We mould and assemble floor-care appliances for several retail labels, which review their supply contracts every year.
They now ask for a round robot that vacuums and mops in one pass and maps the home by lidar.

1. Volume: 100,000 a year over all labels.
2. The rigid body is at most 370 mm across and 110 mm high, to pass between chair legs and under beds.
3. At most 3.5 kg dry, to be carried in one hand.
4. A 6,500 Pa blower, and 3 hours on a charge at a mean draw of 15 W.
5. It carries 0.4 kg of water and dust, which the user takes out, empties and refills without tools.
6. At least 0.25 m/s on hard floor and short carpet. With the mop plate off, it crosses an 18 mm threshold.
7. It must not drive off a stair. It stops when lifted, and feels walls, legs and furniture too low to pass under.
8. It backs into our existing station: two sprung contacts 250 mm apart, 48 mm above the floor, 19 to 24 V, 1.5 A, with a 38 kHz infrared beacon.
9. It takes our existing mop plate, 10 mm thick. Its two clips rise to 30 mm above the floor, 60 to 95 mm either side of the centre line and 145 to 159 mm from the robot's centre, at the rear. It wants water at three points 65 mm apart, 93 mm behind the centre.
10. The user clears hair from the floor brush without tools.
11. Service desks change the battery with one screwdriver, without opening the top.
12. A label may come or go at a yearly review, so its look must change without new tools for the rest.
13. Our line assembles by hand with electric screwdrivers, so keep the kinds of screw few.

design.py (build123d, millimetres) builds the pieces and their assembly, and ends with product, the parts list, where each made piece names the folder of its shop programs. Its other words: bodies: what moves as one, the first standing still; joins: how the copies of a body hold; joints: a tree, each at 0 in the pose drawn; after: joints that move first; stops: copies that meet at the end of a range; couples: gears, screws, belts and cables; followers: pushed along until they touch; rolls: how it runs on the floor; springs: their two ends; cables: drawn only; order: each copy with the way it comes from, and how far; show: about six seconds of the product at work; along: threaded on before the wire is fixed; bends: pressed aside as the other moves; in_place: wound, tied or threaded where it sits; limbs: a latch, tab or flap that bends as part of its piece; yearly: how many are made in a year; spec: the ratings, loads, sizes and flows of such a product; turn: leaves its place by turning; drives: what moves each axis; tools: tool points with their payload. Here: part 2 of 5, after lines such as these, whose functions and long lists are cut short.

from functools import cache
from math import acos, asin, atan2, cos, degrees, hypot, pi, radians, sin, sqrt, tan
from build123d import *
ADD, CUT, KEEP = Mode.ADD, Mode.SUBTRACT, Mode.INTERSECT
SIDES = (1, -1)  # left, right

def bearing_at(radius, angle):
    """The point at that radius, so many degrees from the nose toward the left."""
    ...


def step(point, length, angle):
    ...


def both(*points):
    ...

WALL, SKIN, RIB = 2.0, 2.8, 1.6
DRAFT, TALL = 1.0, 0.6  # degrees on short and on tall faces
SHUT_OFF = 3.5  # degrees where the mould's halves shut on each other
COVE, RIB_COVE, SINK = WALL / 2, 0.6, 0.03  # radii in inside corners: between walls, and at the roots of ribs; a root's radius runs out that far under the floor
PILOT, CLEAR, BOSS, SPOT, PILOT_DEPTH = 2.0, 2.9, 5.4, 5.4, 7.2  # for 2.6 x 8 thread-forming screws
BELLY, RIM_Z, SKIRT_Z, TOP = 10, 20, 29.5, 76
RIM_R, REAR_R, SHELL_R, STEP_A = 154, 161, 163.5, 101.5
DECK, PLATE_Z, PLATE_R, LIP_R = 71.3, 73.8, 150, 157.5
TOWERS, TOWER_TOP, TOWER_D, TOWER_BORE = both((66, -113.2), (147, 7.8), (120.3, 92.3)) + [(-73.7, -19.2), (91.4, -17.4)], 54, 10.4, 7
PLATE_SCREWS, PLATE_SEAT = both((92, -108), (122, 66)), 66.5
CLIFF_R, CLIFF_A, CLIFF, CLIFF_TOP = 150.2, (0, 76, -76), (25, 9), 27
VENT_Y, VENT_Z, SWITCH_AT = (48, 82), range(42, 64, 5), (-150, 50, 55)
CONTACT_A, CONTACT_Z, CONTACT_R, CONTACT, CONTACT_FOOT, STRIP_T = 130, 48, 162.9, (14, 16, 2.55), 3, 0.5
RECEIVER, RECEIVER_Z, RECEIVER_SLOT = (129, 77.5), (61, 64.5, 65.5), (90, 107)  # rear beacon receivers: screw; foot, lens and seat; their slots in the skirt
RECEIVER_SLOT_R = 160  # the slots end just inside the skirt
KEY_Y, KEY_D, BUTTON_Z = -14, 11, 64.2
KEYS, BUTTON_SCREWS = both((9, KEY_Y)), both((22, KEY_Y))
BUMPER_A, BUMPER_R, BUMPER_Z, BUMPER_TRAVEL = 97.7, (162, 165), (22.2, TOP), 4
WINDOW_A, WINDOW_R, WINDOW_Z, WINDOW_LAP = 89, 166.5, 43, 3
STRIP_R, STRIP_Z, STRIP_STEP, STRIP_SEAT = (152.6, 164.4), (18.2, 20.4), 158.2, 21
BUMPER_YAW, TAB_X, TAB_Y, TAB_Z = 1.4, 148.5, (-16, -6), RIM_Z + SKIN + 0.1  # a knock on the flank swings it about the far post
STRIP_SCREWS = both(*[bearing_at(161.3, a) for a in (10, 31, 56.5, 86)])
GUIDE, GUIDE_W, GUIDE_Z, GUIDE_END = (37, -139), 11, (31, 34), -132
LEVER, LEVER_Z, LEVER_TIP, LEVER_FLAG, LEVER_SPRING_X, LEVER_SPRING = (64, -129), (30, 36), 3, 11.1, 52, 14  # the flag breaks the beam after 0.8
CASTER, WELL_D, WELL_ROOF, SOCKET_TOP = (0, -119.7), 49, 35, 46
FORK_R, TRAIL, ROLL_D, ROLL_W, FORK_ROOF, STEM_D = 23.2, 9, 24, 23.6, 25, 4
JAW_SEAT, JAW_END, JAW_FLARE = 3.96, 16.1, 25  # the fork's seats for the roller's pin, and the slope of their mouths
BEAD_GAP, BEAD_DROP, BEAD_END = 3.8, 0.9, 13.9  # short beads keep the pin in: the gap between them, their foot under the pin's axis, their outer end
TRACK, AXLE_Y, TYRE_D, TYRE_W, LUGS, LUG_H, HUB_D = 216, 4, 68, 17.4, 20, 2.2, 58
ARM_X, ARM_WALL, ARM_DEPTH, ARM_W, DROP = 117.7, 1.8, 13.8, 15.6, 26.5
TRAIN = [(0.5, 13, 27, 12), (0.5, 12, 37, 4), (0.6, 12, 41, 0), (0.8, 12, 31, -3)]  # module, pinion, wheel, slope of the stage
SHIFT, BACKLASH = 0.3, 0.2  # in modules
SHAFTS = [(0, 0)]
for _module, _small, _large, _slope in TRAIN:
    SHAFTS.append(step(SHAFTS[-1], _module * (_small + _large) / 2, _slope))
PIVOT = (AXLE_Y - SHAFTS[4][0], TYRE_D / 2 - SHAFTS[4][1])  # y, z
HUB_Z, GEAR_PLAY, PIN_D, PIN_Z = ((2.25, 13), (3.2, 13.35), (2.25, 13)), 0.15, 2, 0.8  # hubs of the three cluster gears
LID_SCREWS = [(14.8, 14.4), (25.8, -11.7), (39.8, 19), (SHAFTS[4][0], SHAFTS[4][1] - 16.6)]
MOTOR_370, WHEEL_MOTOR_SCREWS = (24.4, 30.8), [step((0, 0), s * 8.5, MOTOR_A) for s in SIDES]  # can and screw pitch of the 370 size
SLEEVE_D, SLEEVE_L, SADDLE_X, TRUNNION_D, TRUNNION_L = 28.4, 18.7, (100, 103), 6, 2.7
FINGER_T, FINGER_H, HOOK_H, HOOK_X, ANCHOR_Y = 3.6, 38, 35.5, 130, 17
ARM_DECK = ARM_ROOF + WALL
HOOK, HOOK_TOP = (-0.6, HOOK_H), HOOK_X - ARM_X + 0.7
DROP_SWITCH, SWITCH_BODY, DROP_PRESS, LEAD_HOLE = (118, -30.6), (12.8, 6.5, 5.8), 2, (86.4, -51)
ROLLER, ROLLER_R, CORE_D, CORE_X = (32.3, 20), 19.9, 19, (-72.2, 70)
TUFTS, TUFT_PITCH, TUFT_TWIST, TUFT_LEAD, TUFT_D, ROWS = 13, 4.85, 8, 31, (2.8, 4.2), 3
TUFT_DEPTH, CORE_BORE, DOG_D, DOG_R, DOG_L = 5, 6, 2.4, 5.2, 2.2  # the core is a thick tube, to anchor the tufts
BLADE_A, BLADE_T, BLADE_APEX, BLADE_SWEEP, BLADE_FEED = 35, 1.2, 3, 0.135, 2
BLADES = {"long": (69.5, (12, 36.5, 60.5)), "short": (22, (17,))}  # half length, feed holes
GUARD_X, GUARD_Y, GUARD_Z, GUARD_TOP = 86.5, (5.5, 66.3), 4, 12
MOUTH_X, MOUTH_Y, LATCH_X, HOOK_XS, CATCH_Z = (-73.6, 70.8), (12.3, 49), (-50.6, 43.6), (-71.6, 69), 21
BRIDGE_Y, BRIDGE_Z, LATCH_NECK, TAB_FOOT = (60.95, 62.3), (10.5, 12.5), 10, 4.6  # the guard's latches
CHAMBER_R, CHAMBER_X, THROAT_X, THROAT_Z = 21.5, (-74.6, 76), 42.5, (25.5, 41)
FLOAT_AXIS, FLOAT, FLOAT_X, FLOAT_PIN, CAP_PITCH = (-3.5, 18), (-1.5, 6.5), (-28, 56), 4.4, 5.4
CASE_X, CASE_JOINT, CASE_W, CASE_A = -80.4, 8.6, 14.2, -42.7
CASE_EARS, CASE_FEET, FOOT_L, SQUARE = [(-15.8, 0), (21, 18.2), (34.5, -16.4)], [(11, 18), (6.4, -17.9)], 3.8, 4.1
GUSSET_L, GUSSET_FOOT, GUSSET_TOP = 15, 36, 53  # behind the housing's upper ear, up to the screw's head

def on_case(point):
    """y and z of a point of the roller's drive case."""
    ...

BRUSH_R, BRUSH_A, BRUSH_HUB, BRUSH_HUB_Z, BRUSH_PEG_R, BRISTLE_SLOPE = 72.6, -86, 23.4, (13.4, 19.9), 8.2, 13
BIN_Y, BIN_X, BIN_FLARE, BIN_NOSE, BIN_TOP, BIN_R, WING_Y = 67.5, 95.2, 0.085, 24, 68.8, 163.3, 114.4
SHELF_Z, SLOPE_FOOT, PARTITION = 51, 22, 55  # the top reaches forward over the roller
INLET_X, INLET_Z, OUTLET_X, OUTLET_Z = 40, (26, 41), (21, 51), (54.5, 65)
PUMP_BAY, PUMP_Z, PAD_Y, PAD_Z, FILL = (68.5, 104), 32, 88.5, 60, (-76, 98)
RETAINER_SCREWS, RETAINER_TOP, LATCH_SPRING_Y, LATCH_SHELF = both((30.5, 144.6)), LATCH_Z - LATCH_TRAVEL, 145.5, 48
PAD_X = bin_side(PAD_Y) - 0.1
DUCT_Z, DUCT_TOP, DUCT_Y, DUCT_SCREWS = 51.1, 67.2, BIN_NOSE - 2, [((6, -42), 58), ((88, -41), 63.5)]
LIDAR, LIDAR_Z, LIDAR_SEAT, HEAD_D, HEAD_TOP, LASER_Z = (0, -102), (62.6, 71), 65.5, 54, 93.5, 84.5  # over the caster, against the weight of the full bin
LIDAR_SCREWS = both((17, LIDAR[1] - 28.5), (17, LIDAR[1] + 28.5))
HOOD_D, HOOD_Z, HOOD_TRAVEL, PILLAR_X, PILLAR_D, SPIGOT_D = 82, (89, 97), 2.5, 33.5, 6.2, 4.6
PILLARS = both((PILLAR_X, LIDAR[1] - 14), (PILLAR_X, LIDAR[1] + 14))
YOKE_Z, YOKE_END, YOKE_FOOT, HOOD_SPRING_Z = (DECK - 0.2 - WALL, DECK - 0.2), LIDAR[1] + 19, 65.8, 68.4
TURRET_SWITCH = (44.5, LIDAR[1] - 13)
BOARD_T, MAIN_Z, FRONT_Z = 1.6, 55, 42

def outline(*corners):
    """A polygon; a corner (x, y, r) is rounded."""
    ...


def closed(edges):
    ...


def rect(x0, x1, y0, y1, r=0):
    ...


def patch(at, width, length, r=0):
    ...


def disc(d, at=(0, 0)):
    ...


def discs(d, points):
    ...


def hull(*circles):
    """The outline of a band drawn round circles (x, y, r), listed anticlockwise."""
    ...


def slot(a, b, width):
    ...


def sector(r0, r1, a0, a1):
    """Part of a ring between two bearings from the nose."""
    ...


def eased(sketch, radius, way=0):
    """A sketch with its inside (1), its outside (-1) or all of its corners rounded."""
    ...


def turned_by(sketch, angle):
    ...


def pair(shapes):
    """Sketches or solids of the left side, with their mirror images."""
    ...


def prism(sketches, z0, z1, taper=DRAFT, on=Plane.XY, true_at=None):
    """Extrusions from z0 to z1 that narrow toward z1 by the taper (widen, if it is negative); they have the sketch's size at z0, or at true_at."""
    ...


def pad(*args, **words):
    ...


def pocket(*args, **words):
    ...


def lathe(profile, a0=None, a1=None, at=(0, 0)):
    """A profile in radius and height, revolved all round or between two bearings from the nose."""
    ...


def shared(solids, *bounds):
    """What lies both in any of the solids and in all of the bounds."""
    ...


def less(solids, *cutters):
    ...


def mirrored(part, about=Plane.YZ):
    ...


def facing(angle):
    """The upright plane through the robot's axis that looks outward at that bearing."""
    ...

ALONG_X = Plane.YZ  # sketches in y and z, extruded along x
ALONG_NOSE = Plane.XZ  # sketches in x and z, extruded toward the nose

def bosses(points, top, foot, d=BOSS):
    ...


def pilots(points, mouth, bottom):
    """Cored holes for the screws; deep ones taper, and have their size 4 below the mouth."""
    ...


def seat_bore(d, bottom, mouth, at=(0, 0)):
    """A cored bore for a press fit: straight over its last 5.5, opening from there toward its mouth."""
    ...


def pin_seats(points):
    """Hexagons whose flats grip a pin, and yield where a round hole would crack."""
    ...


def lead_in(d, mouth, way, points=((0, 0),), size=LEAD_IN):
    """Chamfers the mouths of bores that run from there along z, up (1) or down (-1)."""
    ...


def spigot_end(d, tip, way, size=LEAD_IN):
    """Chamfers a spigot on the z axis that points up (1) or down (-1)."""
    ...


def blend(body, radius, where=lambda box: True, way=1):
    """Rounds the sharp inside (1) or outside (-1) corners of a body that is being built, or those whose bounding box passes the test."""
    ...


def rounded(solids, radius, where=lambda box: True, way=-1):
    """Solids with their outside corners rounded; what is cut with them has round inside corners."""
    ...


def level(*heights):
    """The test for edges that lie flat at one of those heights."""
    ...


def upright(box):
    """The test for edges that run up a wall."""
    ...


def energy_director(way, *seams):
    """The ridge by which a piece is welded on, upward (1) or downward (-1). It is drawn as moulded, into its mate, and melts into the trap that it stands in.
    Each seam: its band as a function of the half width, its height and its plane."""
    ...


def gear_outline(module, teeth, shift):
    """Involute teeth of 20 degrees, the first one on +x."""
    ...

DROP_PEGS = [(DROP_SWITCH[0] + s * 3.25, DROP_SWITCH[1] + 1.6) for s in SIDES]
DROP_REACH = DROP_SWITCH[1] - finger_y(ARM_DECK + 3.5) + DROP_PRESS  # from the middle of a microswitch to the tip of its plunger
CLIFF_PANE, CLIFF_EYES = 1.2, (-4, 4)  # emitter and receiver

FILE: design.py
def make_cliff_baffle():
    """Opaque. It masks the pane but for two apertures, and boxes the receiver in up to the board."""
    reach, top, eye = (CLIFF[0] - CLIFF[1]) / 2, CLIFF_TOP - RIM_Z, (CLIFF_EYES[1], 0)
    with BuildPart() as baffle:
        pad(slot((-reach, 0), (reach, 0), CLIFF[1] - 2.9) - rect(reach + 2.6, 20, -5, 5), CLIFF_PANE, CLIFF_PANE + 1, 0)  # the flat leaves room for the gate's vestige
        pad(patch(eye, 7.6, 5.5), top, CLIFF_PANE + 0.5, -TALL)
        pocket(patch(eye, 5.4, 3.5), top, CLIFF_PANE + 1, TALL)
        pocket(discs(3.2, [(x, 0) for x in CLIFF_EYES]), 0, top, 0)
    return baffle.part


# ================================================================ Upper shell, top plate and turret
def shell_reliefs():
    """Where the shell is cut back: at the front, behind the bumper's travel, and over the bin."""
    return prism(sector(LIP_R, 280, -STEP_A, STEP_A), SKIRT_Z - 1, TOP + 1, TALL) + prism(rect(-200, 200, WING_Y - 0.6, 200), SKIRT_Z - 1, DECK, TALL, true_at=DECK)


def vent_slots():
    return prism([slot((VENT_Y[0], z), (VENT_Y[1], z), 2.4) for z in VENT_Z], 175, 130, TALL, ALONG_X, true_at=148)


def receiver_slot():
    """Through which the left rear receiver sees the station. It pierces the skirt alone, and spares the screw boss behind it."""
    window = prism(rect(*RECEIVER_SLOT, RECEIVER_Z[1] - 2.5, RECEIVER_Z[1] + 2.5, 2), 175, 118, TALL, ALONG_X, true_at=128)
    return [less(window, prism(disc(2 * RECEIVER_SLOT_R), SKIRT_Z, TOP, 0)).solid()]


def switch_niche():
    """A niche with the 19 x 12.7 opening of a snap-in rocker switch."""
    x, y, z = SWITCH_AT
    return prism(rect(y - 9, y + 9, z - 13, DECK - 0.8, 1.5), -175, x, on=ALONG_X, true_at=x) + prism(patch((y, z), 12.7, 19), x - 1, x + 2.5, 0, ALONG_X)


def contact_seat():
    """The left contact's flat, and the two slots for its tabs."""
    y, reach = bearing_at(CONTACT_R, CONTACT_A)[1], CONTACT[0] / 2 * sin(radians(CONTACT_A)) + 0.3
    flat = shared(prism(patch((y, CONTACT_Z), 2 * reach + 1, CONTACT[1] + 1), 175, 110, on=ALONG_X, true_at=125), prism(patch((0, CONTACT_Z), 120, 30), CONTACT_R, 230, 0, facing(CONTACT_A)))
    slots = [rect(y - reach - 1.3, y + reach, *sorted(CONTACT_Z + s * (CONTACT[1] / 2 - by) for by in (-0.05, 1.15))) for s in SIDES]
    return [flat.solid()] + prism(slots, 135, 116, 0, ALONG_X)


SHELL_LEAN = (TOP - SKIRT_Z) * tan(radians(TALL))
SHELL_BORE = [(SHELL_R - 2.2 - SHELL_LEAN, TOP - 2.4), (SHELL_R - 2.2, SKIRT_Z)]  # the inside of rim and skirts


def make_upper_shell():
    inner = SHELL_BORE[1][0]
    with BuildPart() as shell:
        add(lathe([(0, DECK), (PLATE_R + 3.1, DECK), (PLATE_R + 3.2, TOP - 2.4), *SHELL_BORE, (SHELL_R, SKIRT_Z), (SHELL_R - SHELL_LEAN, TOP, 3.5), (PLATE_R + 1, TOP), (PLATE_R + 0.9, PLATE_Z), (0, PLATE_Z)]))
        add(shell_reliefs(), mode=CUT)
        x, y, z = SWITCH_AT
        add(shared(prism(rect(-170, x + RIB, y - 11, y + 11), TOP - 1, z - 15, TALL, true_at=z), prism(disc(2 * inner + 1), 0, TOP - 1.5, 0)))
        add(bosses(TOWERS, TOWER_TOP, PLATE_Z - 0.1) + bosses(LIDAR_SCREWS, LIDAR_SEAT, DECK + 1) + bosses(BUTTON_SCREWS, BUTTON_Z + BOARD_T, DECK + 1) + prism(discs(10, PLATE_SCREWS), DECK + 1, PLATE_SEAT - WALL)
            + prism([rect(-70, OUTLET_X[0] - 6, DUCT_Y - 1.6, DUCT_Y), rect(OUTLET_X[1] + 6, 92, DUCT_Y - 1.6, DUCT_Y)], DECK + 1, SHELF_Z + 1, TALL))  # bulkhead of the bin's bay
        add(prism(rect(PAD_X + 6.1, PAD_X + 7.6, PAD_Y + 0.5, PAD_Y + 6.5), DECK + 1, PAD_Z + 1, TALL) + prism(rect(PAD_X + 3.8, PAD_X + 7, PAD_Y + 2.8, PAD_Y + 4.2), DECK + 1, BIN_TOP - 0.25, 0))  # keeps the pump's pins in
        pad([patch(p, 1.6, 4) for p in both((DROP_SWITCH[0] - 3.5, DROP_SWITCH[1]))], DECK + 1, ARM_DECK + SWITCH_BODY[2])  # and the drop switches down
        add(pair(prism(outline((56, DECK + 1), (150, DECK + 1), (150, DECK), (144, DECK - 0.4), (56, DECK - 0.4)), 56.8, 58.4, 0, ALONG_X)))  # keep the bin's lid shut
        seat = YOKE_END + LEVER_SPRING
        pad([rect(x + s * 1.2, x + s * 4.2, seat, seat + 1.6) for x, _ in PILLARS[:2] for s in SIDES], DECK + 1, YOKE_FOOT - 0.3, TALL, true_at=HOOD_SPRING_Z)  # forks for the hood's springs
        pad(discs(2.09, [(TURRET_SWITCH[0] + x - DROP_SWITCH[0], TURRET_SWITCH[1] + y - DROP_SWITCH[1]) for x, y in DROP_PEGS]), DECK + 1, DECK - 3, 0)
        add(bosses(both(RECEIVER), RECEIVER_Z[2], DECK + 1) + prism(pair([rect(RECEIVER[0] - 5.4, RECEIVER[0] - 4.1, RECEIVER[1] + 4, RECEIVER[1] + 9)]), DECK + 1, RECEIVER_Z[2], TALL))  # a rib aims each receiver
        pocket([slot(p, step(p, HOOD_TRAVEL, 90), SPIGOT_D + 0.3) for p in PILLARS], DECK - 1, TOP, 0)
        add(pilots(both(RECEIVER), RECEIVER_Z[2], RECEIVER_Z[2] + PILOT_DEPTH) + pair(receiver_slot()), mode=CUT)
        add(prism(disc(HEAD_D + 4, LIDAR), DECK - 1, TOP, 0) + prism(discs(KEY_D + 0.6, KEYS), DECK - 1, TOP, 0) + prism(discs(CLEAR, PLATE_SCREWS), 60, TOP, 0) + prism(discs(6.4, PLATE_SCREWS), TOP, PLATE_SEAT)
            + pilots(TOWERS, TOWER_TOP, DECK) + pilots(LIDAR_SCREWS, LIDAR_SEAT, LIDAR_SEAT + PILOT_DEPTH) + pilots(BUTTON_SCREWS, BUTTON_Z + BOARD_T, BUTTON_Z + BOARD_T + PILOT_DEPTH), mode=CUT)
        add(vent_slots() + switch_niche() + pair(contact_seat()), mode=CUT)
    return shell.part


def make_top_plate():
    with BuildPart() as plate:
        pad(disc(2 * PLATE_R) - slot(LIDAR, step(LIDAR, HOOD_TRAVEL, 90), HOOD_D - 2) - discs(KEY_D + 0.6, KEYS), PLATE_Z, TOP, 0)
        pocket(slot(*KEYS, KEY_D + 7), TOP + 1, TOP - 0.3, 0)
        add(bosses(PLATE_SCREWS, PLATE_SEAT, PLATE_Z + 0.5))
        add(pilots(PLATE_SCREWS, PLATE_SEAT, PLATE_Z), mode=CUT)
    return plate.part


def make_lidar_hood():
    """Slides back on the deck against two springs when it meets low furniture."""
    r, (low, high) = HOOD_D / 2, HOOD_Z
    with BuildPart() as hood:
        add(lathe([(0, high - WALL), (r - 2.15, high - WALL, 1), (r - WALL, low), (r, low), (r - 0.2, high, 3), (0, high)], at=LIDAR))
        pad(discs(PILLAR_D, PILLARS), PLATE_Z, high - 1.5, -TALL)
        pad(discs(SPIGOT_D, PILLARS), PLATE_Z, YOKE_Z[1], TALL)
        add(pilots(PILLARS, YOKE_Z[1], high - 3), mode=CUT)
    return hood.part


def yoke_tongues():
    return pair(rect(PILLAR_X - 1, PILLAR_X + 1, YOKE_END, YOKE_END + LEVER_SPRING + 1.6))


def make_hood_yoke():
    """Screwed to the hood's pillars under the deck. Its tongues carry the springs, and its wing presses the turret switch."""
    wing = TURRET_SWITCH[1] - DROP_REACH - (HOOD_TRAVEL - DROP_PRESS)
    rail = lambda y0, y1: pair(rect(PILLAR_X - 3.2, PILLAR_X + 3.2, y0, y1))
    bow = (disc(88, LIDAR) - disc(78, LIDAR)) & rect(-PILLAR_X - 3.2, PILLAR_X + 3.2, -160, LIDAR[1] - 14)
    with BuildPart() as yoke:
        pad(bow + rail(LIDAR[1] - 24, YOKE_END - 1) - discs(CLEAR, PILLARS), *YOKE_Z, 0)
        pad(rail(YOKE_END - WALL, YOKE_END) + [rect(PILLAR_X + 1, TURRET_SWITCH[0] + 3, wing - WALL, wing)], YOKE_Z[1], YOKE_FOOT, TALL, true_at=HOOD_SPRING_Z)
        pad([t + t.moved(Pos(0, -1, 0)) for t in yoke_tongues()], HOOD_SPRING_Z + 1.5, HOOD_SPRING_Z - 1.5, 0)
    return yoke.part


def make_keypad():
    """Silicone mat with the start and home keys, which bear on the switches of the button board."""
    with BuildPart() as keypad:
        pad(patch((0, KEY_Y), 54, 18, 3) - discs(BOSS + 0.2, BUTTON_SCREWS), DECK - 1, DECK, 0)
        pad(discs(KEY_D, KEYS), DECK - 0.5, TOP + 0.3)
        fillet(keypad.edges().group_by(Axis.Z)[-1], 0.8)
        pocket([disc(KEY_D - 2.6, p) - disc(3.6, p) for p in KEYS], DECK - 2, TOP - 1.4, 0)
        pocket(discs(KEY_D - 2.6, KEYS), DECK - 2, BUTTON_Z + BOARD_T + 5.25, 0)  # 0.2 over the switches
        pad([disc(8.4, p) - disc(BOSS + 0.4, p) for p in BUTTON_SCREWS], DECK - 0.5, BUTTON_Z + BOARD_T, TALL)  # feet on the board
    return keypad.part


def make_charging_contact():
    """A staple of strip; the back of its face lies on z = 0, and its tabs are folded in behind the shell's wall."""
    (width, length, depth), t = CONTACT, STRIP_T
    section = rect(-length / 2, length / 2, -depth, t, 2 * t) - rect(t - length / 2, length / 2 - t, t - depth, 0, t) - patch((0, -depth), length - 2 * CONTACT_FOOT, depth)
    with BuildPart() as contact:
        pad(section, -width / 2, width / 2, 0, ALONG_X)
    return contact.part


# ================================================================ Bumper
def bumper_r(z):
    return BUMPER_R[1] - (z - BUMPER_Z[0]) * tan(radians(TALL))


def guide_arm(by=0):
    return rect(GUIDE[0] - GUIDE_W / 2 - by, GUIDE[0] + GUIDE_W / 2 + by, -170, GUIDE_END + by, 2)


def under_arm():
    """The room under the left guide arm, which widens toward the bumper's foot."""
    return prism(guide_arm(), GUIDE_Z[0], BUMPER_Z[0] - 1, -SHUT_OFF)


def bumper_tab():
    return rect(TAB_X, 170, *TAB_Y) & disc(2 * BUMPER_R[0] + 2)


def make_bumper():
    with BuildPart() as bumper:
        pad(sector(*BUMPER_R, -BUMPER_A, BUMPER_A), *BUMPER_Z, TALL)
        pocket(sector(150, 175, 3 - WINDOW_A, WINDOW_A - 3), TOP + 1, WINDOW_Z + WINDOW_LAP, SHUT_OFF, true_at=WINDOW_Z + WINDOW_LAP)  # behind the window
        add(bosses(STRIP_SCREWS, BUMPER_Z[0] + 9.4, BUMPER_Z[0]))
        pad(pair([(guide_arm() & disc(2 * BUMPER_R[0] + 2)) - slot(GUIDE, (GUIDE[0], GUIDE[1] - BUMPER_TRAVEL - 0.2), BOSS + 0.35)]), *GUIDE_Z, 0)  # slotted arms
        pad(pair(bumper_tab()), TAB_Z, TAB_Z + WALL, 0)  # its ends slide on the rim
        add(pair(shared(under_arm(), lathe([(BUMPER_R[0] - 0.3, BUMPER_Z[0]), (BUMPER_R[0] + 1, BUMPER_Z[0]), (BUMPER_R[0] + 1, GUIDE_Z[0]), (BUMPER_R[0] - 0.8, GUIDE_Z[0])], 0, 30))))
        add(pilots(STRIP_SCREWS, BUMPER_Z[0] - 0.1, BUMPER_Z[0] + 8.2), mode=CUT)
    return bumper.part


def window_lap():
    """The rebate along the window's foot and ends that lies on the bumper."""
    low, high = WINDOW_Z - 1, BUMPER_Z[1] + 1
    return less(lathe([(150, low), (bumper_r(low), low), (bumper_r(high), high), (152, high)], -95, 95), prism(sector(140, 175, 3.1 - WINDOW_A, WINDOW_A - 3.1), WINDOW_Z + WINDOW_LAP, TOP + 2, -SHUT_OFF))


def window_ends():
    """All that lies between the window's two ends, which lean"""
    return prism(sector(140, 175, -WINDOW_A, WINDOW_A), WINDOW_Z - 1, TOP + 1, SHUT_OFF, true_at=WINDOW_Z)


def make_bumper_window():
    """Infrared-clear band."""
    with BuildPart() as window:
        pad(sector(WINDOW_R - 3.3, WINDOW_R, -WINDOW_A, WINDOW_A), WINDOW_Z, BUMPER_Z[1], TALL)
        add(window_ends(), mode=KEEP)
        add(window_lap(), mode=CUT)
        seam = WINDOW_R - 2.7
        energy_director(-1, (lambda w: sector(seam - w, seam + w, 4 - WINDOW_A, WINDOW_A - 4), WINDOW_Z + WINDOW_LAP, Plane.XY))
    return window.part

def make_bumper_strip():
    inner, outer = STRIP_R
    notch = lambda half, reach: outline((-half - 5, -140), (half + 5, -140), (half, -reach, 4), (-half, -reach, 4))
    with BuildPart() as strip:
        add(lathe([(inner, STRIP_Z[0]), (STRIP_STEP - 0.3, STRIP_Z[0]), (outer, STRIP_Z[1]), (outer, BUMPER_Z[0]), (STRIP_STEP + 0.05, BUMPER_Z[0]), (STRIP_STEP, RIM_Z - 0.2), (inner, RIM_Z - 0.2)], -BUMPER_A, BUMPER_A))
        pocket([turned_by(notch(16.5, 160.7), a) for a in CLIFF_A] + [turned_by(notch(16, 157.6), s * 45) for s in SIDES], BUMPER_Z[0] + 1, STRIP_Z[0] - 1, -TALL, true_at=RIM_Z)
        add(prism(discs(SPOT - 0.2, STRIP_SCREWS), STRIP_Z[0] - 1, STRIP_SEAT, 0) + prism(discs(CLEAR, STRIP_SCREWS), RIM_Z, BUMPER_Z[0] + 1, 0), mode=CUT)
    return strip.part


LEVER_L, LEVER_H = LEVER[0] - GUIDE[0], LEVER_Z[1] - LEVER_Z[0]


def make_left_lever():
    """Returns the bumper, and dips its flag into a light barrier."""
    seat = LEVER_SPRING_X - LEVER[0]
    with BuildPart() as lever:
        pad(disc(8.8) + rect(-LEVER_L, 0, -1.5, 1.5) + disc(2 * LEVER_TIP, (-LEVER_L, 0)) + rect(-LEVER_L - 0.2, -LEVER_L + 1, 0, LEVER_FLAG), 0, LEVER_H, TALL, true_at=LEVER_H / 2)
        pad(rect(seat - 1.6, seat + 1.6, 0, 4.5), LEVER_H / 2 - 1, LEVER_H / 2 + 1, 0)  # tongue for the spring
        add(prism(disc(BOSS + 0.3), -1, LEVER_H + 1, 0) + prism(disc(2.6, (-LEVER_L, 0)), LEVER_H + 1, 1.5), mode=CUT)
    return lever.part


def make_right_lever():
    return mirrored(make_left_lever())


# ================================================================ Caster, drawn about its stem
def fork_pocket(by=0):
    return rect(-ROLL_W / 2 - 0.5 - by, ROLL_W / 2 + 0.5 + by, -10, 30) & disc(60 + 2 * by, (0, 25.2))


def fork_room():
    return rounded(prism(fork_pocket(), 5, FORK_ROOF, true_at=FORK_ROOF - 5), COVE, lambda box: box.max.Z > 6)


def make_caster_fork():
    dome = lambda by: lathe([(0, 7 + by), (8 - by / 3, 7 + by, 14 - by), (FORK_R - by, RIM_Z + by / 2, 3), (FORK_R - by - 0.3 + by / 3, FORK_ROOF + WALL + by), (0, FORK_ROOF + WALL + by)])
    axle, foot = (TRAIL, ROLL_D / 2), ROLL_D / 2 - BEAD_DROP
    jaw = [(BEAD_GAP / 2, axle[1]), (BEAD_GAP / 2, foot), (BEAD_GAP / 2 + (foot - 5) * tan(radians(JAW_FLARE)), 5)]
    with BuildPart() as fork:
        cheeks = pair(rect(ROLL_W / 2 + 0.6, 17.4, TRAIL - 4.4, TRAIL + 4.4, 1.5))
        add(dome(0))
        pad(cheeks, RIM_Z, 8.4, true_at=12)
        hump = prism(eased(fork_pocket(1.8), COVE + 1.8), 5, FORK_ROOF + WALL + 5)
        add(rounded(less(dome(1.8), hump), 0.8, lambda box: box.min.Z < FORK_ROOF), mode=CUT)
        add(bosses([(0, 0)], WELL_ROOF - 0.1, FORK_ROOF + 1, 7.8))
        blend(fork, COVE, level(FORK_ROOF + WALL))
        add(fork_room(), mode=CUT)
        pocket(disc(JAW_SEAT, axle) + outline(*[(TRAIL + s * y, z) for s in SIDES for y, z in jaw[::s]]), -JAW_END, JAW_END, 0, ALONG_X)  # the pin snaps in
        add(pair(prism(rect(TRAIL - JAW_SEAT / 2, TRAIL + JAW_SEAT / 2, 5, axle[1]), BEAD_END, JAW_END, 0, ALONG_X)), mode=CUT)  # no bead where the end wall ties the jaws
        add(seat_bore(STEM_D + 0.11, WELL_ROOF, FORK_ROOF - 1), mode=CUT)
        lead_in(STEM_D + 0.25, FORK_ROOF, 1, size=0.3)
    return fork.part


def make_caster_roller():
    r, half = ROLL_D / 2, ROLL_W / 2
    barrel = closed([Edge.make_three_point_arc((r - 2.4, -half), (r, 0), (r - 2.4, half)), *Wire.make_polygon([(r - 2.4, half), (2.22, half), (2.08, 0), (2.22, -half), (r - 2.4, -half)], close=False).edges()])
    with BuildPart() as roller:
        add(lathe(barrel))
        add([lathe([(3.9, s), (7.7, s), (7.9, s * (half + 1)), (3.7, s * (half + 1))]) for s in SIDES], mode=CUT)  # cored from both ends
    return roller.part


CLIP = (3.2, 7, 0.6)  # DIN 6799: groove, outside, thickness
STEM_KNURL, STEM_GROOVE = (FORK_ROOF, WELL_ROOF - 1.5), (SOCKET_TOP + 0.2, SOCKET_TOP + 0.85)


def stem_profile():
    r, groove, (g0, g1) = STEM_D / 2, CLIP[0] / 2, STEM_GROOVE
    head = [(0, FORK_ROOF - 0.9), (2.9, FORK_ROOF - 0.9), (3.2, FORK_ROOF - 0.6), (3.2, FORK_ROOF)]
    return head + [(r + 0.1, FORK_ROOF), (r + 0.1, STEM_KNURL[1]), (r, STEM_KNURL[1] + 0.3), (r, g0), (groove, g0), (groove, g1), (r, g1), (r, g1 + 1.3), (r - 0.4, g1 + 1.7), (0, g1 + 1.7)]


def make_caster_stem():
    """Headed pin, knurled in the fork."""
    with BuildPart() as stem:
        add(lathe(stem_profile()))
    return stem.part


# ================================================================ Side brush, drawn about its axis with one arm on +x
BRUSH_PEGS, ARM_ROOT, BARB_Z = [step((0, 0), BRUSH_PEG_R, 120 * k) for k in range(3)], 15.4, 18.2
BUNDLE, BUNDLE_ROOT, CUFF = (3.7, 1.8, 0.6), (16.4, 0, 10.3), (2.5, 9)  # section; the cuff's ends, from the root
BRISTLE_PLANE = Plane(BUNDLE_ROOT, x_dir=(0, 1, 0), z_dir=(cos(radians(BRISTLE_SLOPE)), 0, -sin(radians(BRISTLE_SLOPE))))


def make_brush_hub():
    r, (low, high) = BRUSH_HUB / 2, BRUSH_HUB_Z
    with BuildPart() as hub:
        add(lathe([(0, low), (6, low, 12), (r - 0.1, low + 3, 2), (r, high), (r - 1.4, high), (r - 1.5, low + 4), (5.6, low + 1.7), (4.6, low + 1.7), (4.5, high), (0, high)]))
        inside = lathe([(0, low + 1), (7, low + 1), (9, ARM_ROOT), (r - 0.5, ARM_ROOT), (r - 0.5, high), (0, high)])
        add(shared(prism([turned_by(slot((BRUSH_PEG_R - 1.4, 0), (r + 2, 0), 6.8), 120 * k) for k in range(3)], BARB_Z, low + 1, -DRAFT), inside))
        pocket([turned_by(rect(6, 13, -2.8, 2.8), 120 * k) for k in range(3)], low - 1, ARM_ROOT, 0)  # beds of the arms
        add(prism(discs(2.9, BRUSH_PEGS), low, high + 1, TALL, true_at=ARM_ROOT) + prism(patch((0, 0), 5.15, 5.15), high + 1, low + 3.1, TALL, true_at=low + 3.1) + prism(disc(SPOT), low - 1, low + 1.5, 0) + prism(disc(2.8), low, high, 0), mode=CUT)
    return hub.part


def make_bristles():
    """It is straight when free; the floor bends its tip up by 3.4."""
    cuff = BRISTLE_PLANE.offset(CUFF[1])
    with BuildPart() as bundle:
        pad(patch((0, 0), *BUNDLE), 0, CUFF[1], 0, BRISTLE_PLANE)
        sweep(patch((0, 0), *BUNDLE).moved(Location(cuff)), Edge.make_tangent_arc(cuff.origin, cuff.z_dir, (BRUSH_R, 0, BUNDLE[1] / 2)))
    return bundle.part


def make_brush_arm():
    with BuildPart() as arm:
        pad(outline((6.2, ARM_ROOT), (6.2, 12.6, 1), (14.5, 8.4), (19.5, 7.8), (19.5, 11.8), (12.4, ARM_ROOT)), -2.7, 2.7, 0, ALONG_NOSE)
        pad(patch((0, 0), 6.4, 4.4, 1), *CUFF, 0, BRISTLE_PLANE)
        pad(patch((0, -2.2), 1.4, 0.8), *CUFF, 0, BRISTLE_PLANE)  # ridge on the cuff
        add(lathe([(0, ARM_ROOT - 1), (1.48, ARM_ROOT - 1), (1.45, BARB_Z), (1.95, BARB_Z), (1.95, BARB_Z + 0.3), (1.2, BARB_Z + 1.5), (0, BARB_Z + 1.5)], at=BRUSH_PEGS[0]))  # barbed peg, pulled through the hub
        add(make_bristles(), mode=CUT)
    return arm.part


# ================================================================ Wheel modules
def arm_plan(by=0):
    """The room of the gear train, grown by a wall."""
    return hull((*WHEEL_MOTOR_SCREWS[0], 3 + by), (0, 0, 5 + by), (*WHEEL_MOTOR_SCREWS[1], 3 + by), (*SHAFTS[4], 14.1 + by), (*SHAFTS[3], 13.5 + by))


THRUST_D, GATE_R = 4.4, 3.6  # a cluster gear is gated on a spoke, outside the thrust faces, 0.8 or more from case and lid
BUSH, BUSH_STOP = (5, 8, 10), 0.9  # ISO 2795 sintered bush, pressed in up to a lip
BUSH_Z = BUSH_STOP - BUSH[2]
AXLE_HUB, AXLE_GEAR, AXLE_TAIL = (4.6, -17.2, BUSH_Z - 0.3), (5.6, ARM_WALL + 0.4, 11), (3, 14.6)  # diameter and ends of each seat
AXLE_GEAR_TOP = AXLE_GEAR[2] + 0.9
TYRE_Z = TRACK / 2 - TYRE_W / 2 - ARM_X


def make_left_gear_case():
    half = FINGER_T / 2
    with BuildPart() as case:
        pad(arm_plan(1.8), 0, ARM_DEPTH, TALL, true_at=1)
        pad(rect(-half, half, 5, FINGER_H, 0.5), 0, 10.4, TALL, true_at=5)  # finger for the spring, the drop stop and the drop switch
        blend(case, COVE, lambda box: box.size.Z > 5)
        pad(disc(SLEEVE_D + 1.8) + outline((-8, 8), (0, 8), (0, FINGER_H - 2), (-half, FINGER_H - 2)), 0, ARM_WALL + 0.6, 0)
        blend(case, RIB_COVE, level(ARM_WALL + 0.6))
        pad(discs(BOSS + 0.2, LID_SCREWS) + [rect(LID_SCREWS[3][0] - 3.8, LID_SCREWS[3][0] + 3.8, LID_SCREWS[3][1] + 1.2, SHAFTS[4][1])], 0, ARM_DEPTH, TALL, true_at=1)
        blend(case, RIB_COVE, lambda box: box.size.Z > ARM_DEPTH - 1)
        pad(disc(4.9, HOOK), 0, 10.4, TALL, true_at=5)
        pad(disc(4.7, HOOK), 10, HOOK_TOP, 0)  # a washer keeps the spring's loop on
        room = prism(eased(arm_plan() - discs(BOSS - 0.2, LID_SCREWS), 1.5), ARM_DEPTH + 1, ARM_WALL, TALL, true_at=ARM_DEPTH / 2)
        add(rounded(room, ARM_WALL / 2, level(ARM_WALL)) + prism(discs(5.2, WHEEL_MOTOR_SCREWS), ARM_DEPTH, ARM_WALL, 0), mode=CUT)
        pad(disc(SLEEVE_D) - disc(MOTOR_370[0] + 0.3), 0, -SLEEVE_L, TALL)  # motor sleeve, which is the inner journal
        pad(disc(BUSH[1] + 3.8, SHAFTS[4]), 0, BUSH_Z, TALL)
        blend(case, 0.8, level(0))
        pad(rect(-1, 1, SLEEVE_D / 2 - 1, SLEEVE_D / 2 + 1.8), 0, SADDLE_X[1] + 0.25 - ARM_X, TALL)  # sets the end play
        for shaft, (foot, _) in zip(SHAFTS[1:4], HUB_Z):
            pad(disc(THRUST_D, shaft), ARM_WALL - 0.5, foot - GEAR_PLAY, 0)
            lead_in(PIN_D, foot - GEAR_PLAY, -1, [shaft], 0.3)
        add(prism([disc(6.5), disc(6, SHAFTS[4])] + discs(2.7, WHEEL_MOTOR_SCREWS), -1, ARM_WALL + 0.1, 0) + seat_bore(BUSH[1] - 0.09, BUSH_STOP, BUSH_Z - 1, SHAFTS[4]) + prism(pin_seats(SHAFTS[1:4]), 4, PIN_Z, 0)
            + pilots(LID_SCREWS, ARM_DEPTH + 0.1, ARM_WALL) + pilots([HOOK], HOOK_TOP + 0.1, HOOK_TOP - 8.8), mode=CUT)
        lead_in(BUSH[1], BUSH_Z, 1, SHAFTS[4:])
        lead_in(6.5, 0, 1)
        lead_in(MOTOR_370[0] + 0.7, -SLEEVE_L, 1)
    return case.part


def make_right_gear_case():
    return mirrored(make_left_gear_case(), Plane.XY)


def make_left_gear_lid():
    with BuildPart() as lid:
        pad(arm_plan(1.7) + discs(BOSS, LID_SCREWS) + rect(LID_SCREWS[3][0] - 3.7, LID_SCREWS[3][0] + 3.7, LID_SCREWS[3][1] + 1.3, SHAFTS[4][1]), ARM_DEPTH, ARM_W, 0)
        pad(arm_plan(-0.05) - arm_plan(-1.05) - rect(6, SHAFTS[4][0] + 4, -30, 30), ARM_DEPTH, ARM_DEPTH - 1, 0)  # spigots at both ends
        for shaft, (_, top) in zip(SHAFTS[1:4], HUB_Z):
            pad(disc(THRUST_D, shaft), ARM_DEPTH, top + GEAR_PLAY, 0)
            lead_in(PIN_D + 0.1, top + GEAR_PLAY, 1, [shaft])
        pad(disc(7, SHAFTS[4]), ARM_DEPTH, AXLE_GEAR_TOP + 0.3, 0)
        rear = step(SHAFTS[4], 16.2, 0)
        add(prism(patch(rear, 4.4, 4, 0.5), ARM_DEPTH, ARM_W, 0) + prism(patch(step(rear, 1, 0), 2, 3.6), ARM_DEPTH, 9.8, TALL))  # lug that laps the case
        pad(disc(TRUNNION_D), ARM_W, ARM_W + TRUNNION_L, 0)
        add(prism(discs(PIN_D + 0.1, SHAFTS[1:4]), 10, PIN_Z + 14.05, 0) + prism(disc(AXLE_TAIL[0] + 0.12, SHAFTS[4]), 10, AXLE_TAIL[1] + 0.2, 0) + prism(discs(CLEAR, LID_SCREWS), 10, 20, 0)
            + prism(discs(SPOT + 0.2, LID_SCREWS), ARM_W + 1, ARM_W - 0.5, 0) + prism(disc(2.8), ARM_W + 4, ARM_W, 0), mode=CUT)
        lead_in(AXLE_TAIL[0] + 0.12, AXLE_GEAR_TOP + 0.3, 1, SHAFTS[4:], 0.6)
        spigot_end(TRUNNION_D, ARM_W + TRUNNION_L, 1)
    return lid.part


def make_right_gear_lid():
    return mirrored(make_left_gear_lid(), Plane.XY)


PINION_Z, PINION_BORE, PINION_FLOOR = (7.6, 13), 1.95, 12.1  # pressed home on the motor's knurled 2 mm shaft


def make_pinion():
    with BuildPart() as pinion:
        pad(gear_outline(*TRAIN[0][:2], SHIFT), *PINION_Z, 0)
        pocket(disc(PINION_BORE), PINION_Z[0], PINION_FLOOR, 0)
        lead_in(PINION_BORE, PINION_Z[0], 1, size=0.3)
    return pinion.part


def cluster(k, wheel_z, pinion_z):
    """The wheel of stage k with the pinion of the next, on one pin."""
    (module, _, teeth, _), (next_module, small, _, _) = TRAIN[k], TRAIN[k + 1]
    free, joined = wheel_z if wheel_z[0] < pinion_z[0] else wheel_z[::-1]
    way = 1 if joined > free else -1
    with BuildPart() as gear:
        pad(gear_outline(module, teeth, -SHIFT), *wheel_z, 0)
        pocket(disc(module * (teeth - 3.1) - 3) - disc(5) - [turned_by(rect(0, 12, -0.7, 0.7), 120 * n) for n in range(3)], free - way, joined - 2 * way, 0)
        pad(gear_outline(next_module, small, SHIFT), *pinion_z, 0)
        pad(disc(THRUST_D), *HUB_Z[k], 0)
        pocket(disc(PIN_D + 0.15), 0, ARM_W, 0)
        lead_in(PIN_D + 0.15, HUB_Z[k][0], 1, size=0.3)
    return gear.part


def make_first_gear():
    return cluster(0, (9, HUB_Z[0][1]), (3, 9))


def make_second_gear():
    return cluster(1, (HUB_Z[1][0], 7.6), (7.6, 13.2))


def make_third_gear():
    return cluster(2, (8.3, HUB_Z[2][1]), (2.4, 8.3))


def make_axle_gear():
    module, _, teeth, _ = TRAIN[3]
    with BuildPart() as gear:
        pad(gear_outline(module, teeth, -SHIFT), AXLE_GEAR[1], 7.8, 0)
        pocket(disc(18.6) - disc(8.6) - [turned_by(rect(0, 12, -0.7, 0.7), 60 * k) for k in range(6)], 9, 4.4)
        pad(disc(8.4), 4, AXLE_GEAR_TOP, TALL)
        add(seat_bore(AXLE_GEAR[0] - 0.09, AXLE_GEAR[2], 1) + prism(disc(AXLE_TAIL[0] + 0.3), AXLE_GEAR[2], ARM_W, 0), mode=CUT)
        lead_in(AXLE_GEAR[0], AXLE_GEAR[1], 1)
    return gear.part


def axle_profile():
    (hub, z0, z1), (seat, z2, z3), (tail, z4), r = AXLE_HUB, AXLE_GEAR, AXLE_TAIL, BUSH[0] / 2 - 0.02
    return [(0, z0), (hub / 2 - 0.4, z0), (hub / 2, z0 + 0.4), (hub / 2, z1), (r, z1 + 0.2), (r, z2 - 0.2), (seat / 2, z2), (seat / 2, z3 - 0.4), (seat / 2 - 0.4, z3), (tail / 2, z3), (tail / 2, z4 - 0.3), (tail / 2 - 0.3, z4), (0, z4)]


def make_axle():
    """Knurled under the hub and under the gear."""
    with BuildPart() as axle:
        add(lathe(axle_profile()))
    return axle.part


def hub_rim():
    return prism(disc(HUB_D) + [turned_by(rect(0, HUB_D / 2 + 1, -1, 1), 30 * k) for k in range(12)], TYRE_Z, TYRE_Z + TYRE_W, TALL)  # keys for the tread


def make_wheel_hub():
    with BuildPart() as hub:
        add(hub_rim())
        pocket(disc(HUB_D - 2 * WALL) - disc(8.8), 0, TYRE_Z + WALL, TALL, true_at=TYRE_Z + TYRE_W / 2)
        blend(hub, COVE, level(TYRE_Z + WALL))
        pocket(disc(12), 0, AXLE_HUB[2], 0)
        pad([turned_by(rect(3.6, HUB_D / 2 - 1.2, -0.7, 0.7), 45 * k + 15) for k in range(8)], TYRE_Z + 1, AXLE_HUB[2] - 1, TALL)
        blend(hub, RIB_COVE, lambda box: hypot(box.center().X, box.center().Y) < HUB_D / 2 - 1)
        add(seat_bore(AXLE_HUB[0] - 0.07, AXLE_HUB[1], 0), mode=CUT)  # blind: its floor sets the end play
        lead_in(AXLE_HUB[0], AXLE_HUB[2], -1)
    return hub.part


def make_tyre():
    """Two rows of lugs, staggered by half a pitch."""
    r, mid = TYRE_D / 2, TYRE_Z + TYRE_W / 2
    lug = outline((r - LUG_H - 0.5, -2.9), (r + 0.5, -2.1), (r + 0.5, 2.1), (r - LUG_H - 0.5, 2.9)) & disc(TYRE_D)
    with BuildPart() as tyre:
        for end, phase in ((TYRE_Z, 0), (TYRE_Z + TYRE_W, 0.5)):
            pad(disc(TYRE_D - 2 * LUG_H) + [turned_by(lug, (k + phase) * 360 / LUGS) for k in range(LUGS)], mid, end, TALL)
        add(hub_rim(), mode=CUT)
    return tyre.part


def coil(outer, wire, length):
    with BuildPart() as spring:
        pad(disc(outer) - disc(outer - 2 * wire), 0, length, 0)
    return spring.part


# outside, wire, fitted length, free length, active coils. Each suspension spring presses its tyre down with 7.7 N, under the 8.9 N that it carries;
# its lengths are those of the coil, without the two loops
SPRINGS = {"suspension": (6.5, 0.8, ANCHOR_Y - PIVOT[0] - 4.8, 41.5, 40), "lever": (5, 0.4, LEVER_SPRING, 20, 8), "latch": (6, 0.5, LATCH_SHELF - RETAINER_TOP, 28, 9)}


def make_suspension_spring():
    return coil(*SPRINGS["suspension"][:3])


def make_lever_spring():
    return coil(*SPRINGS["lever"][:3])


def make_latch_spring():
    return coil(*SPRINGS["latch"][:3])


# ================================================================ Roller, drawn about its axis: x rearward, y up, z to the left
IDLE_BEARING, DRIVE_BEARING, PLUG_D, PLUG_L = (5, 16, 5, 8.5), (6, 13, 5, 8.2), 14.4, 7  # bearings 625 and 686: bore, outside, width, inner ring
TUFT_PLACES = [(TUFT_LEAD - TUFT_TWIST * abs(k) + 360 / ROWS * row, k * TUFT_PITCH) for row in range(ROWS) for k in range(-TUFTS, TUFTS + 1)]  # degrees ahead of plumb, z
BLADE_PLACES = {"long": [BLADE_A + 360 / ROWS * row for row in range(ROWS)], "short": [-BLADE_A + 360 / ROWS * row for row in range(ROWS)]}


def radial(angle, z):
    return Plane((0, 0, z), x_dir=(0, 0, 1), z_dir=(-sin(radians(angle)), -cos(radians(angle)), 0))


def blade_root(z):
    """How far a blade's root stands ahead of the roller's axis."""
    return BLADE_APEX - BLADE_SWEEP * abs(z)


FEED_PLACES = [(angle + degrees(asin(2 * blade_root(z) / CORE_D)), s * z) for kind, angles in BLADE_PLACES.items() for angle in angles for z in BLADES[kind][1] for s in SIDES]
CORE_HOLES = [(TUFT_D[0], TUFT_DEPTH, place) for place in TUFT_PLACES] + [(BLADE_FEED, CORE_D / 2 - 1.5, place) for place in FEED_PLACES]  # diameter, depth; the tufts' holes are blind
SPINE_X = (CORE_X[0] + PLUG_L, CORE_X[1] - IDLE_BEARING[2] - 0.3)
CORE_SEATS = {1: [(IDLE_BEARING[1] - 0.09, IDLE_BEARING[2]), (IDLE_BEARING[3] + 0.3, CORE_X[1] - SPINE_X[1])], -1: [(PLUG_D, PLUG_L)]}  # diameter and depth, for the idle bearing and the drive plug
DOGS = [step((0, 0), DOG_R, -90 - angle - 180 / ROWS) for angle, z in TUFT_PLACES if z == TUFT_PLACES[0][1]]  # of the plug, between the last tufts


def core_seats(side):
    end = CORE_X[side > 0]
    return [seat for d, depth in CORE_SEATS[side] for seat in prism(disc(d), end + 10 * side, end - side * depth, 0)]


def core_holes(holes):
    return [hole for d, depth, place in holes for hole in prism(disc(d), CORE_D / 2 - depth, CORE_D, 0, radial(*place))]


def make_roller_core():
    with BuildPart() as core:
        pad(disc(CORE_D) - disc(CORE_BORE), *CORE_X, 0)
        for side in SIDES:
            add(core_seats(side), mode=CUT)
            lead_in(CORE_SEATS[side][0][0], CORE_X[side > 0], -side)
        pocket(discs(DOG_D + 0.1, DOGS), SPINE_X[0], SPINE_X[0] + DOG_L + 0.3, 0)
        add(core_holes(CORE_HOLES), mode=CUT)
    return core.part


def make_tuft():
    root, tip, foot = TUFT_D[0] / 2 + 0.045, TUFT_D[1] / 2, CORE_D / 2 - TUFT_DEPTH
    with BuildPart() as tuft:
        add(lathe([(0, foot), (root, foot), (root, CORE_D / 2), (tip, ROLLER_R), (0, ROLLER_R)]))
    return tuft.part


def blade(kind, thickness):
    """A chevron of rubber that hangs plumb from the core."""
    half, t = BLADES[kind][0], thickness / 2
    tip = blade_root(half)
    with BuildPart() as chevron:
        pad(outline((-half, tip - t), (0, BLADE_APEX - t), (half, tip - t), (half, tip + t), (0, BLADE_APEX + t), (-half, tip + t)), 2, ROLLER_R, TALL, radial(0, 0), true_at=15)
        add(prism(disc(2 * ROLLER_R - 1), -80, 80, 0), mode=KEEP)
        for side in SIDES[: 2 * (kind == "long")]:
            pocket(disc(50) - disc(CORE_D + 4), side * 22.5, side * 28, 0)  # slits
    return chevron.part


def all_blades(thickness=BLADE_T):
    return [blade(kind, thickness).rotate(Axis.Z, -angle) for kind, angles in BLADE_PLACES.items() for angle in angles]


def make_roller_blades():
    """One shot of rubber over the core. It fills the bore, and runs out through the feed holes into the six blades, which these rivet on."""
    feeds = shared(core_holes(CORE_HOLES[len(TUFT_PLACES):]), prism(disc(CORE_D), *CORE_X, 0))
    with BuildPart() as blades:
        add(all_blades())
        pocket(disc(CORE_D), -80, 80, 0)
        pad(disc(CORE_BORE), *SPINE_X, 0)
        add(feeds)
    return blades.part


def make_drive_plug():
    """Pressed into the core, which three dogs turn; with the square socket of the drive."""
    end = CORE_X[0]
    with BuildPart() as plug:
        pad(disc(PLUG_D + 0.09), end, end + PLUG_L, TALL, true_at=end + 3)
        pad(disc(CORE_D - 1), end, end - 1.2, 0)
        pocket(disc(PLUG_D - 3.2) - disc(8.4) - discs(DOG_D + 0.6, DOGS), end + PLUG_L + 1, end + 0.6)
        pad(discs(DOG_D, DOGS), end + PLUG_L, end + PLUG_L + DOG_L, 5)
        pocket(patch((0, 0), SQUARE + 0.15, SQUARE + 0.15), end - 2, end + 4.6, TALL, true_at=end + 3)
        pocket(patch((0, 0), SQUARE + 1.2, SQUARE + 1.2), end - 1.2, end - 0.6, 45)  # leads the square in
        spigot_end(PLUG_D, end + PLUG_L, 1)
    return plug.part


END_CAP, END_CAP_X = 12, 81


def make_end_cap():
    end = CORE_X[1]
    with BuildPart() as cap:
        pad(patch((0, 0), END_CAP, END_CAP, 2), end + 1, END_CAP_X, TALL, true_at=END_CAP_X - 2)
        pad(disc(IDLE_BEARING[3] - 0.7), end + 1, end, 0)
        pad(disc(IDLE_BEARING[0] + 0.09), end, end - IDLE_BEARING[2], 0)
        add(prism(patch((0, 0), END_CAP - 3.6, END_CAP - 3.6, 1), END_CAP_X + 1, end + 3) + prism(disc(2), end + 4, end - 3.5, 0), mode=CUT)
        spigot_end(IDLE_BEARING[0] + 0.09, end - IDLE_BEARING[2], -1)
    return cap.part


# ================================================================ Roller housing and guard
def chamber(by, foot=GUARD_TOP):
    y, z, r = *ROLLER, CHAMBER_R + by
    arch = hull((y - r + 0.35, 6, 0.6), (y + r - 0.35, 6, 0.6), (y, z, r))
    return shared(prism(arch, -90, 90, 0, ALONG_X), prism(rect(CHAMBER_X[0] - by, CHAMBER_X[1] + by, 0, 65), foot, 50, TALL, true_at=GUARD_TOP))


def throat():
    return prism(rect(-THROAT_X, THROAT_X, *THROAT_Z, 2), -80, -ROLLER[0], TALL, ALONG_NOSE, true_at=-54.5)


FOOT_X, TAIL = CASE_X + FOOT_L, 8.5
TAIL_Z = FLOAT_AXIS[1] - (FLOAT_AXIS[1] - BELLY - SKIN - TAIL * sin(radians(FLOAT[1]))) / cos(radians(FLOAT[1]))  # the arms' tails meet the chassis at full float
REST_Z = BELLY + SKIN - (ROLLER[0] - END_CAP / 2 - 0.3 - FLOAT_AXIS[0]) * tan(radians(FLOAT[0]))
DUCT_SHOULDER, DUCT_LUGS, DUCT_LUG_Y = ROLLER[0] + CHAMBER_R + 2.3, (-26, 26), 54.2
PIVOT_ARMS = [rect(x + s * 4.4 - 1.25, x + s * 4.4 + 1.25, FLOAT_AXIS[0] - TAIL, ROLLER[0] - CHAMBER_R - 1) for x in FLOAT_X for s in SIDES]


def tunnel_end(half_width, top):
    return prism(rect(CHAMBER_X[1] - 1, GUARD_X, ROLLER[0] - half_width, ROLLER[0] + half_width), 10, top, SHUT_OFF, true_at=GUARD_TOP)


def make_roller_housing():
    """Floats on two pivots ahead of the roller, and lays bristles and lip on the floor by its weight."""
    y, z = ROLLER
    low, high = on_case(CASE_FEET[0]), on_case(CASE_FEET[1])
    end_plate = [slot(low, (y - CHAMBER_R + 1, low[1]), 6.4), hull((high[0] - 1.8, 37, 1), (high[0] + 3.2, 38, 1), (*high, 2.6))]
    with BuildPart() as housing:
        add(chamber(WALL))
        neck = lambda half: prism(rect(-half, half, y, y + CHAMBER_R + 2.4), GUARD_TOP, THROAT_Z[1] + WALL, TALL)
        r, x = CHAMBER_R + WALL - SINK, THROAT_X + WALL - 0.4
        collar = lathe([(r - 1, x - 1), (r + 2, x - 1), (r + 2, x), (r, x, 1.5), (r, x + 2), (r - 1, x + 2)], at=ROLLER).moved(Location(ALONG_X))  # rounds the throat into the chamber
        add(neck(THROAT_X + WALL) + pair(shared(collar, neck(50)[0], prism(rect(0, 50, y + 6, 60), z + 5, 50, 0))))
        add(shared(prism(rect(CHAMBER_X[1], 90, y - END_CAP / 2 - 2.15, y + END_CAP / 2 + 2.15), GUARD_TOP, z + END_CAP / 2 + 2.2, TALL), tunnel_end(10, 40)))  # tunnel for the end cap
        blend(housing, COVE, lambda box: box.min.X > CHAMBER_X[1])
        pad(rect(GUARD_X - 1, GUARD_X + 5.5, y - END_CAP / 2 - 2.05, y - END_CAP / 2 - 0.3), REST_Z, z, TALL)  # lower stop, on the chassis
        add(shared(prism(end_plate, FOOT_X, FOOT_X + 3, 0, ALONG_X), prism(rect(-90, FOOT_X + 2.3, -20, 60), GUARD_TOP, 70, TALL)))
        gusset = outline((FOOT_X + 1, GUSSET_FOOT), (CHAMBER_X[0] + GUSSET_L, GUSSET_FOOT), (CHAMBER_X[0] + 1, GUSSET_TOP), (FOOT_X + 1, GUSSET_TOP))
        add(shared(prism(gusset, 0, -y, 0, ALONG_NOSE), prism(rect(FOOT_X, 0, high[0] - RIB / 2, high[0] + RIB / 2), GUSSET_FOOT, 70, TALL)))
        blend(housing, RIB_COVE, lambda box: FOOT_X + 1 < box.min.X < CHAMBER_X[0] + GUSSET_L and GUSSET_FOOT < box.min.Z < GUSSET_TOP - 1)
        pad(PIVOT_ARMS, TAIL_Z, FLOAT_AXIS[1] + 4, TALL)
        blend(housing, RIB_COVE, lambda box: box.max.Y < y - CHAMBER_R and box.min.X > -THROAT_X and upright(box))
        add([bar for x in FLOAT_X for bar in prism(disc(FLOAT_PIN, FLOAT_AXIS), x - 4, x + 4, 0, ALONG_X)])
        pad([rect(x - 2, x + 2, GUARD_Y[0] + 1.48, y - CHAMBER_R - 1) for x in HOOK_XS], GUARD_TOP, CATCH_Z, TALL)  # catches of the guard's hooks
        root = y + CHAMBER_R + WALL - 0.15
        catch = outline((root - 1, CATCH_Z - 4), (root, CATCH_Z - 4), (root, CATCH_Z - 2, 1.2), (60.73, CATCH_Z - 2), (60.73, CATCH_Z), (root, CATCH_Z, 1.2), (root - 0.3, CATCH_Z + 2), (root - 1, CATCH_Z + 2))
        add([s for x in LATCH_X for s in prism(catch, x - 9, x + 9, 0, ALONG_X)])
        add(rounded(chamber(0, GUARD_TOP - 1), COVE, lambda box: box.max.Z > GUARD_TOP) + throat(), mode=CUT)
        add(rounded(prism(rect(CHAMBER_X[1] - 3, GUARD_X + 1, y - END_CAP / 2 - 0.15, y + END_CAP / 2 + 0.15), GUARD_TOP - 1, z + END_CAP / 2 + 0.15, TALL, true_at=z + 4), 0.4, lambda box: box.min.Z > z and box.size.X > 5), mode=CUT)
        pocket(hull((y - 8, 6, 0.6), (y + 8, 6, 0.6), (y, z, 8.35)), -80, -72, 0, ALONG_X)  # for the drive's bearing boss
        pocket(discs(CLEAR, [low, high]), -80, -72, 0, ALONG_X)
        pocket([rect(x - 5.2, x + 5.2, DUCT_LUG_Y - 2, DUCT_LUG_Y) for x in DUCT_LUGS], THROAT_Z[1] + WALL + 1, THROAT_Z[1] - 1, 2, true_at=THROAT_Z[1])  # for the duct's lugs
    return housing.part


def make_pivot_cap():
    """Closes a pivot of the roller housing."""
    with BuildPart() as cap:
        pad(slot((0, -CAP_PITCH), (0, CAP_PITCH), 5.8) - discs(CLEAR, [(0, -CAP_PITCH), (0, CAP_PITCH)]), 0, WALL, 0)
        pad(outline((-2.8, 1), (2.8, 1), (2.75, 5, 1), (-2.75, 5, 1)), -2.9, 2.9, 0, ALONG_X)
        pocket(disc(FLOAT_PIN + 0.25), -4, 4, 0, ALONG_X)
    return cap.part


LIP_TOP, LIP_HEAD = GUARD_Z + WALL + 1.1, (3.6, 0.9)


def guard_body(by, top=None):
    x, (y0, y1) = GUARD_X - 0.9 * by, GUARD_Y
    side = outline((0, BELLY + 1.6 + by), (26, GUARD_Z + by, 20), (57.5, GUARD_Z + by, 14), (70, BELLY + 2.3 + by), (70, 20), (0, 20))
    return shared(prism(side, -90, 90, 0, ALONG_X), prism(rect(-x, x, y0 - by, y1 + by), top or GUARD_TOP + by, 2, true_at=GUARD_TOP + by))


HOOK_W, HOOK_ROOT = 5, 10


def barb_blades():
    """The rooms under the four barbs, which the mould reaches through the floor"""
    plans = [rect(x - HOOK_W / 2, x + HOOK_W / 2, GUARD_Y[0] + 0.3, GUARD_Y[0] + 3.05) for x in HOOK_XS] + [rect(x - LATCH_NECK / 2, x + LATCH_NECK / 2, 59.25, 62) for x in LATCH_X]
    return prism(plans, 0, CATCH_Z + 0.05, SHUT_OFF, true_at=HOOK_ROOT)


def tab_openings(top):
    return prism([rect(x - 13.8, x + 13.8, 59.7, 70) for x in LATCH_X], 0, top, SHUT_OFF, true_at=BRIDGE_Z[0])


def hook(x, width, back, way, foot):
    """A springy arm whose barb points along way, over a catch."""
    y = lambda d: back + way * d
    side = outline((y(0), foot), (y(1.3), foot), (y(1.45), CATCH_Z + 0.05), (y(2.3), CATCH_Z + 0.05), (y(2.29), CATCH_Z + 0.55), (y(1.1), CATCH_Z + 2.7), (y(0.2), CATCH_Z + 2.7))
    return shared(prism(side, x - 20, x + 20, 0, ALONG_X), prism(rect(x - width / 2, x + width / 2, 0, 70), HOOK_ROOT, 30, SHUT_OFF))
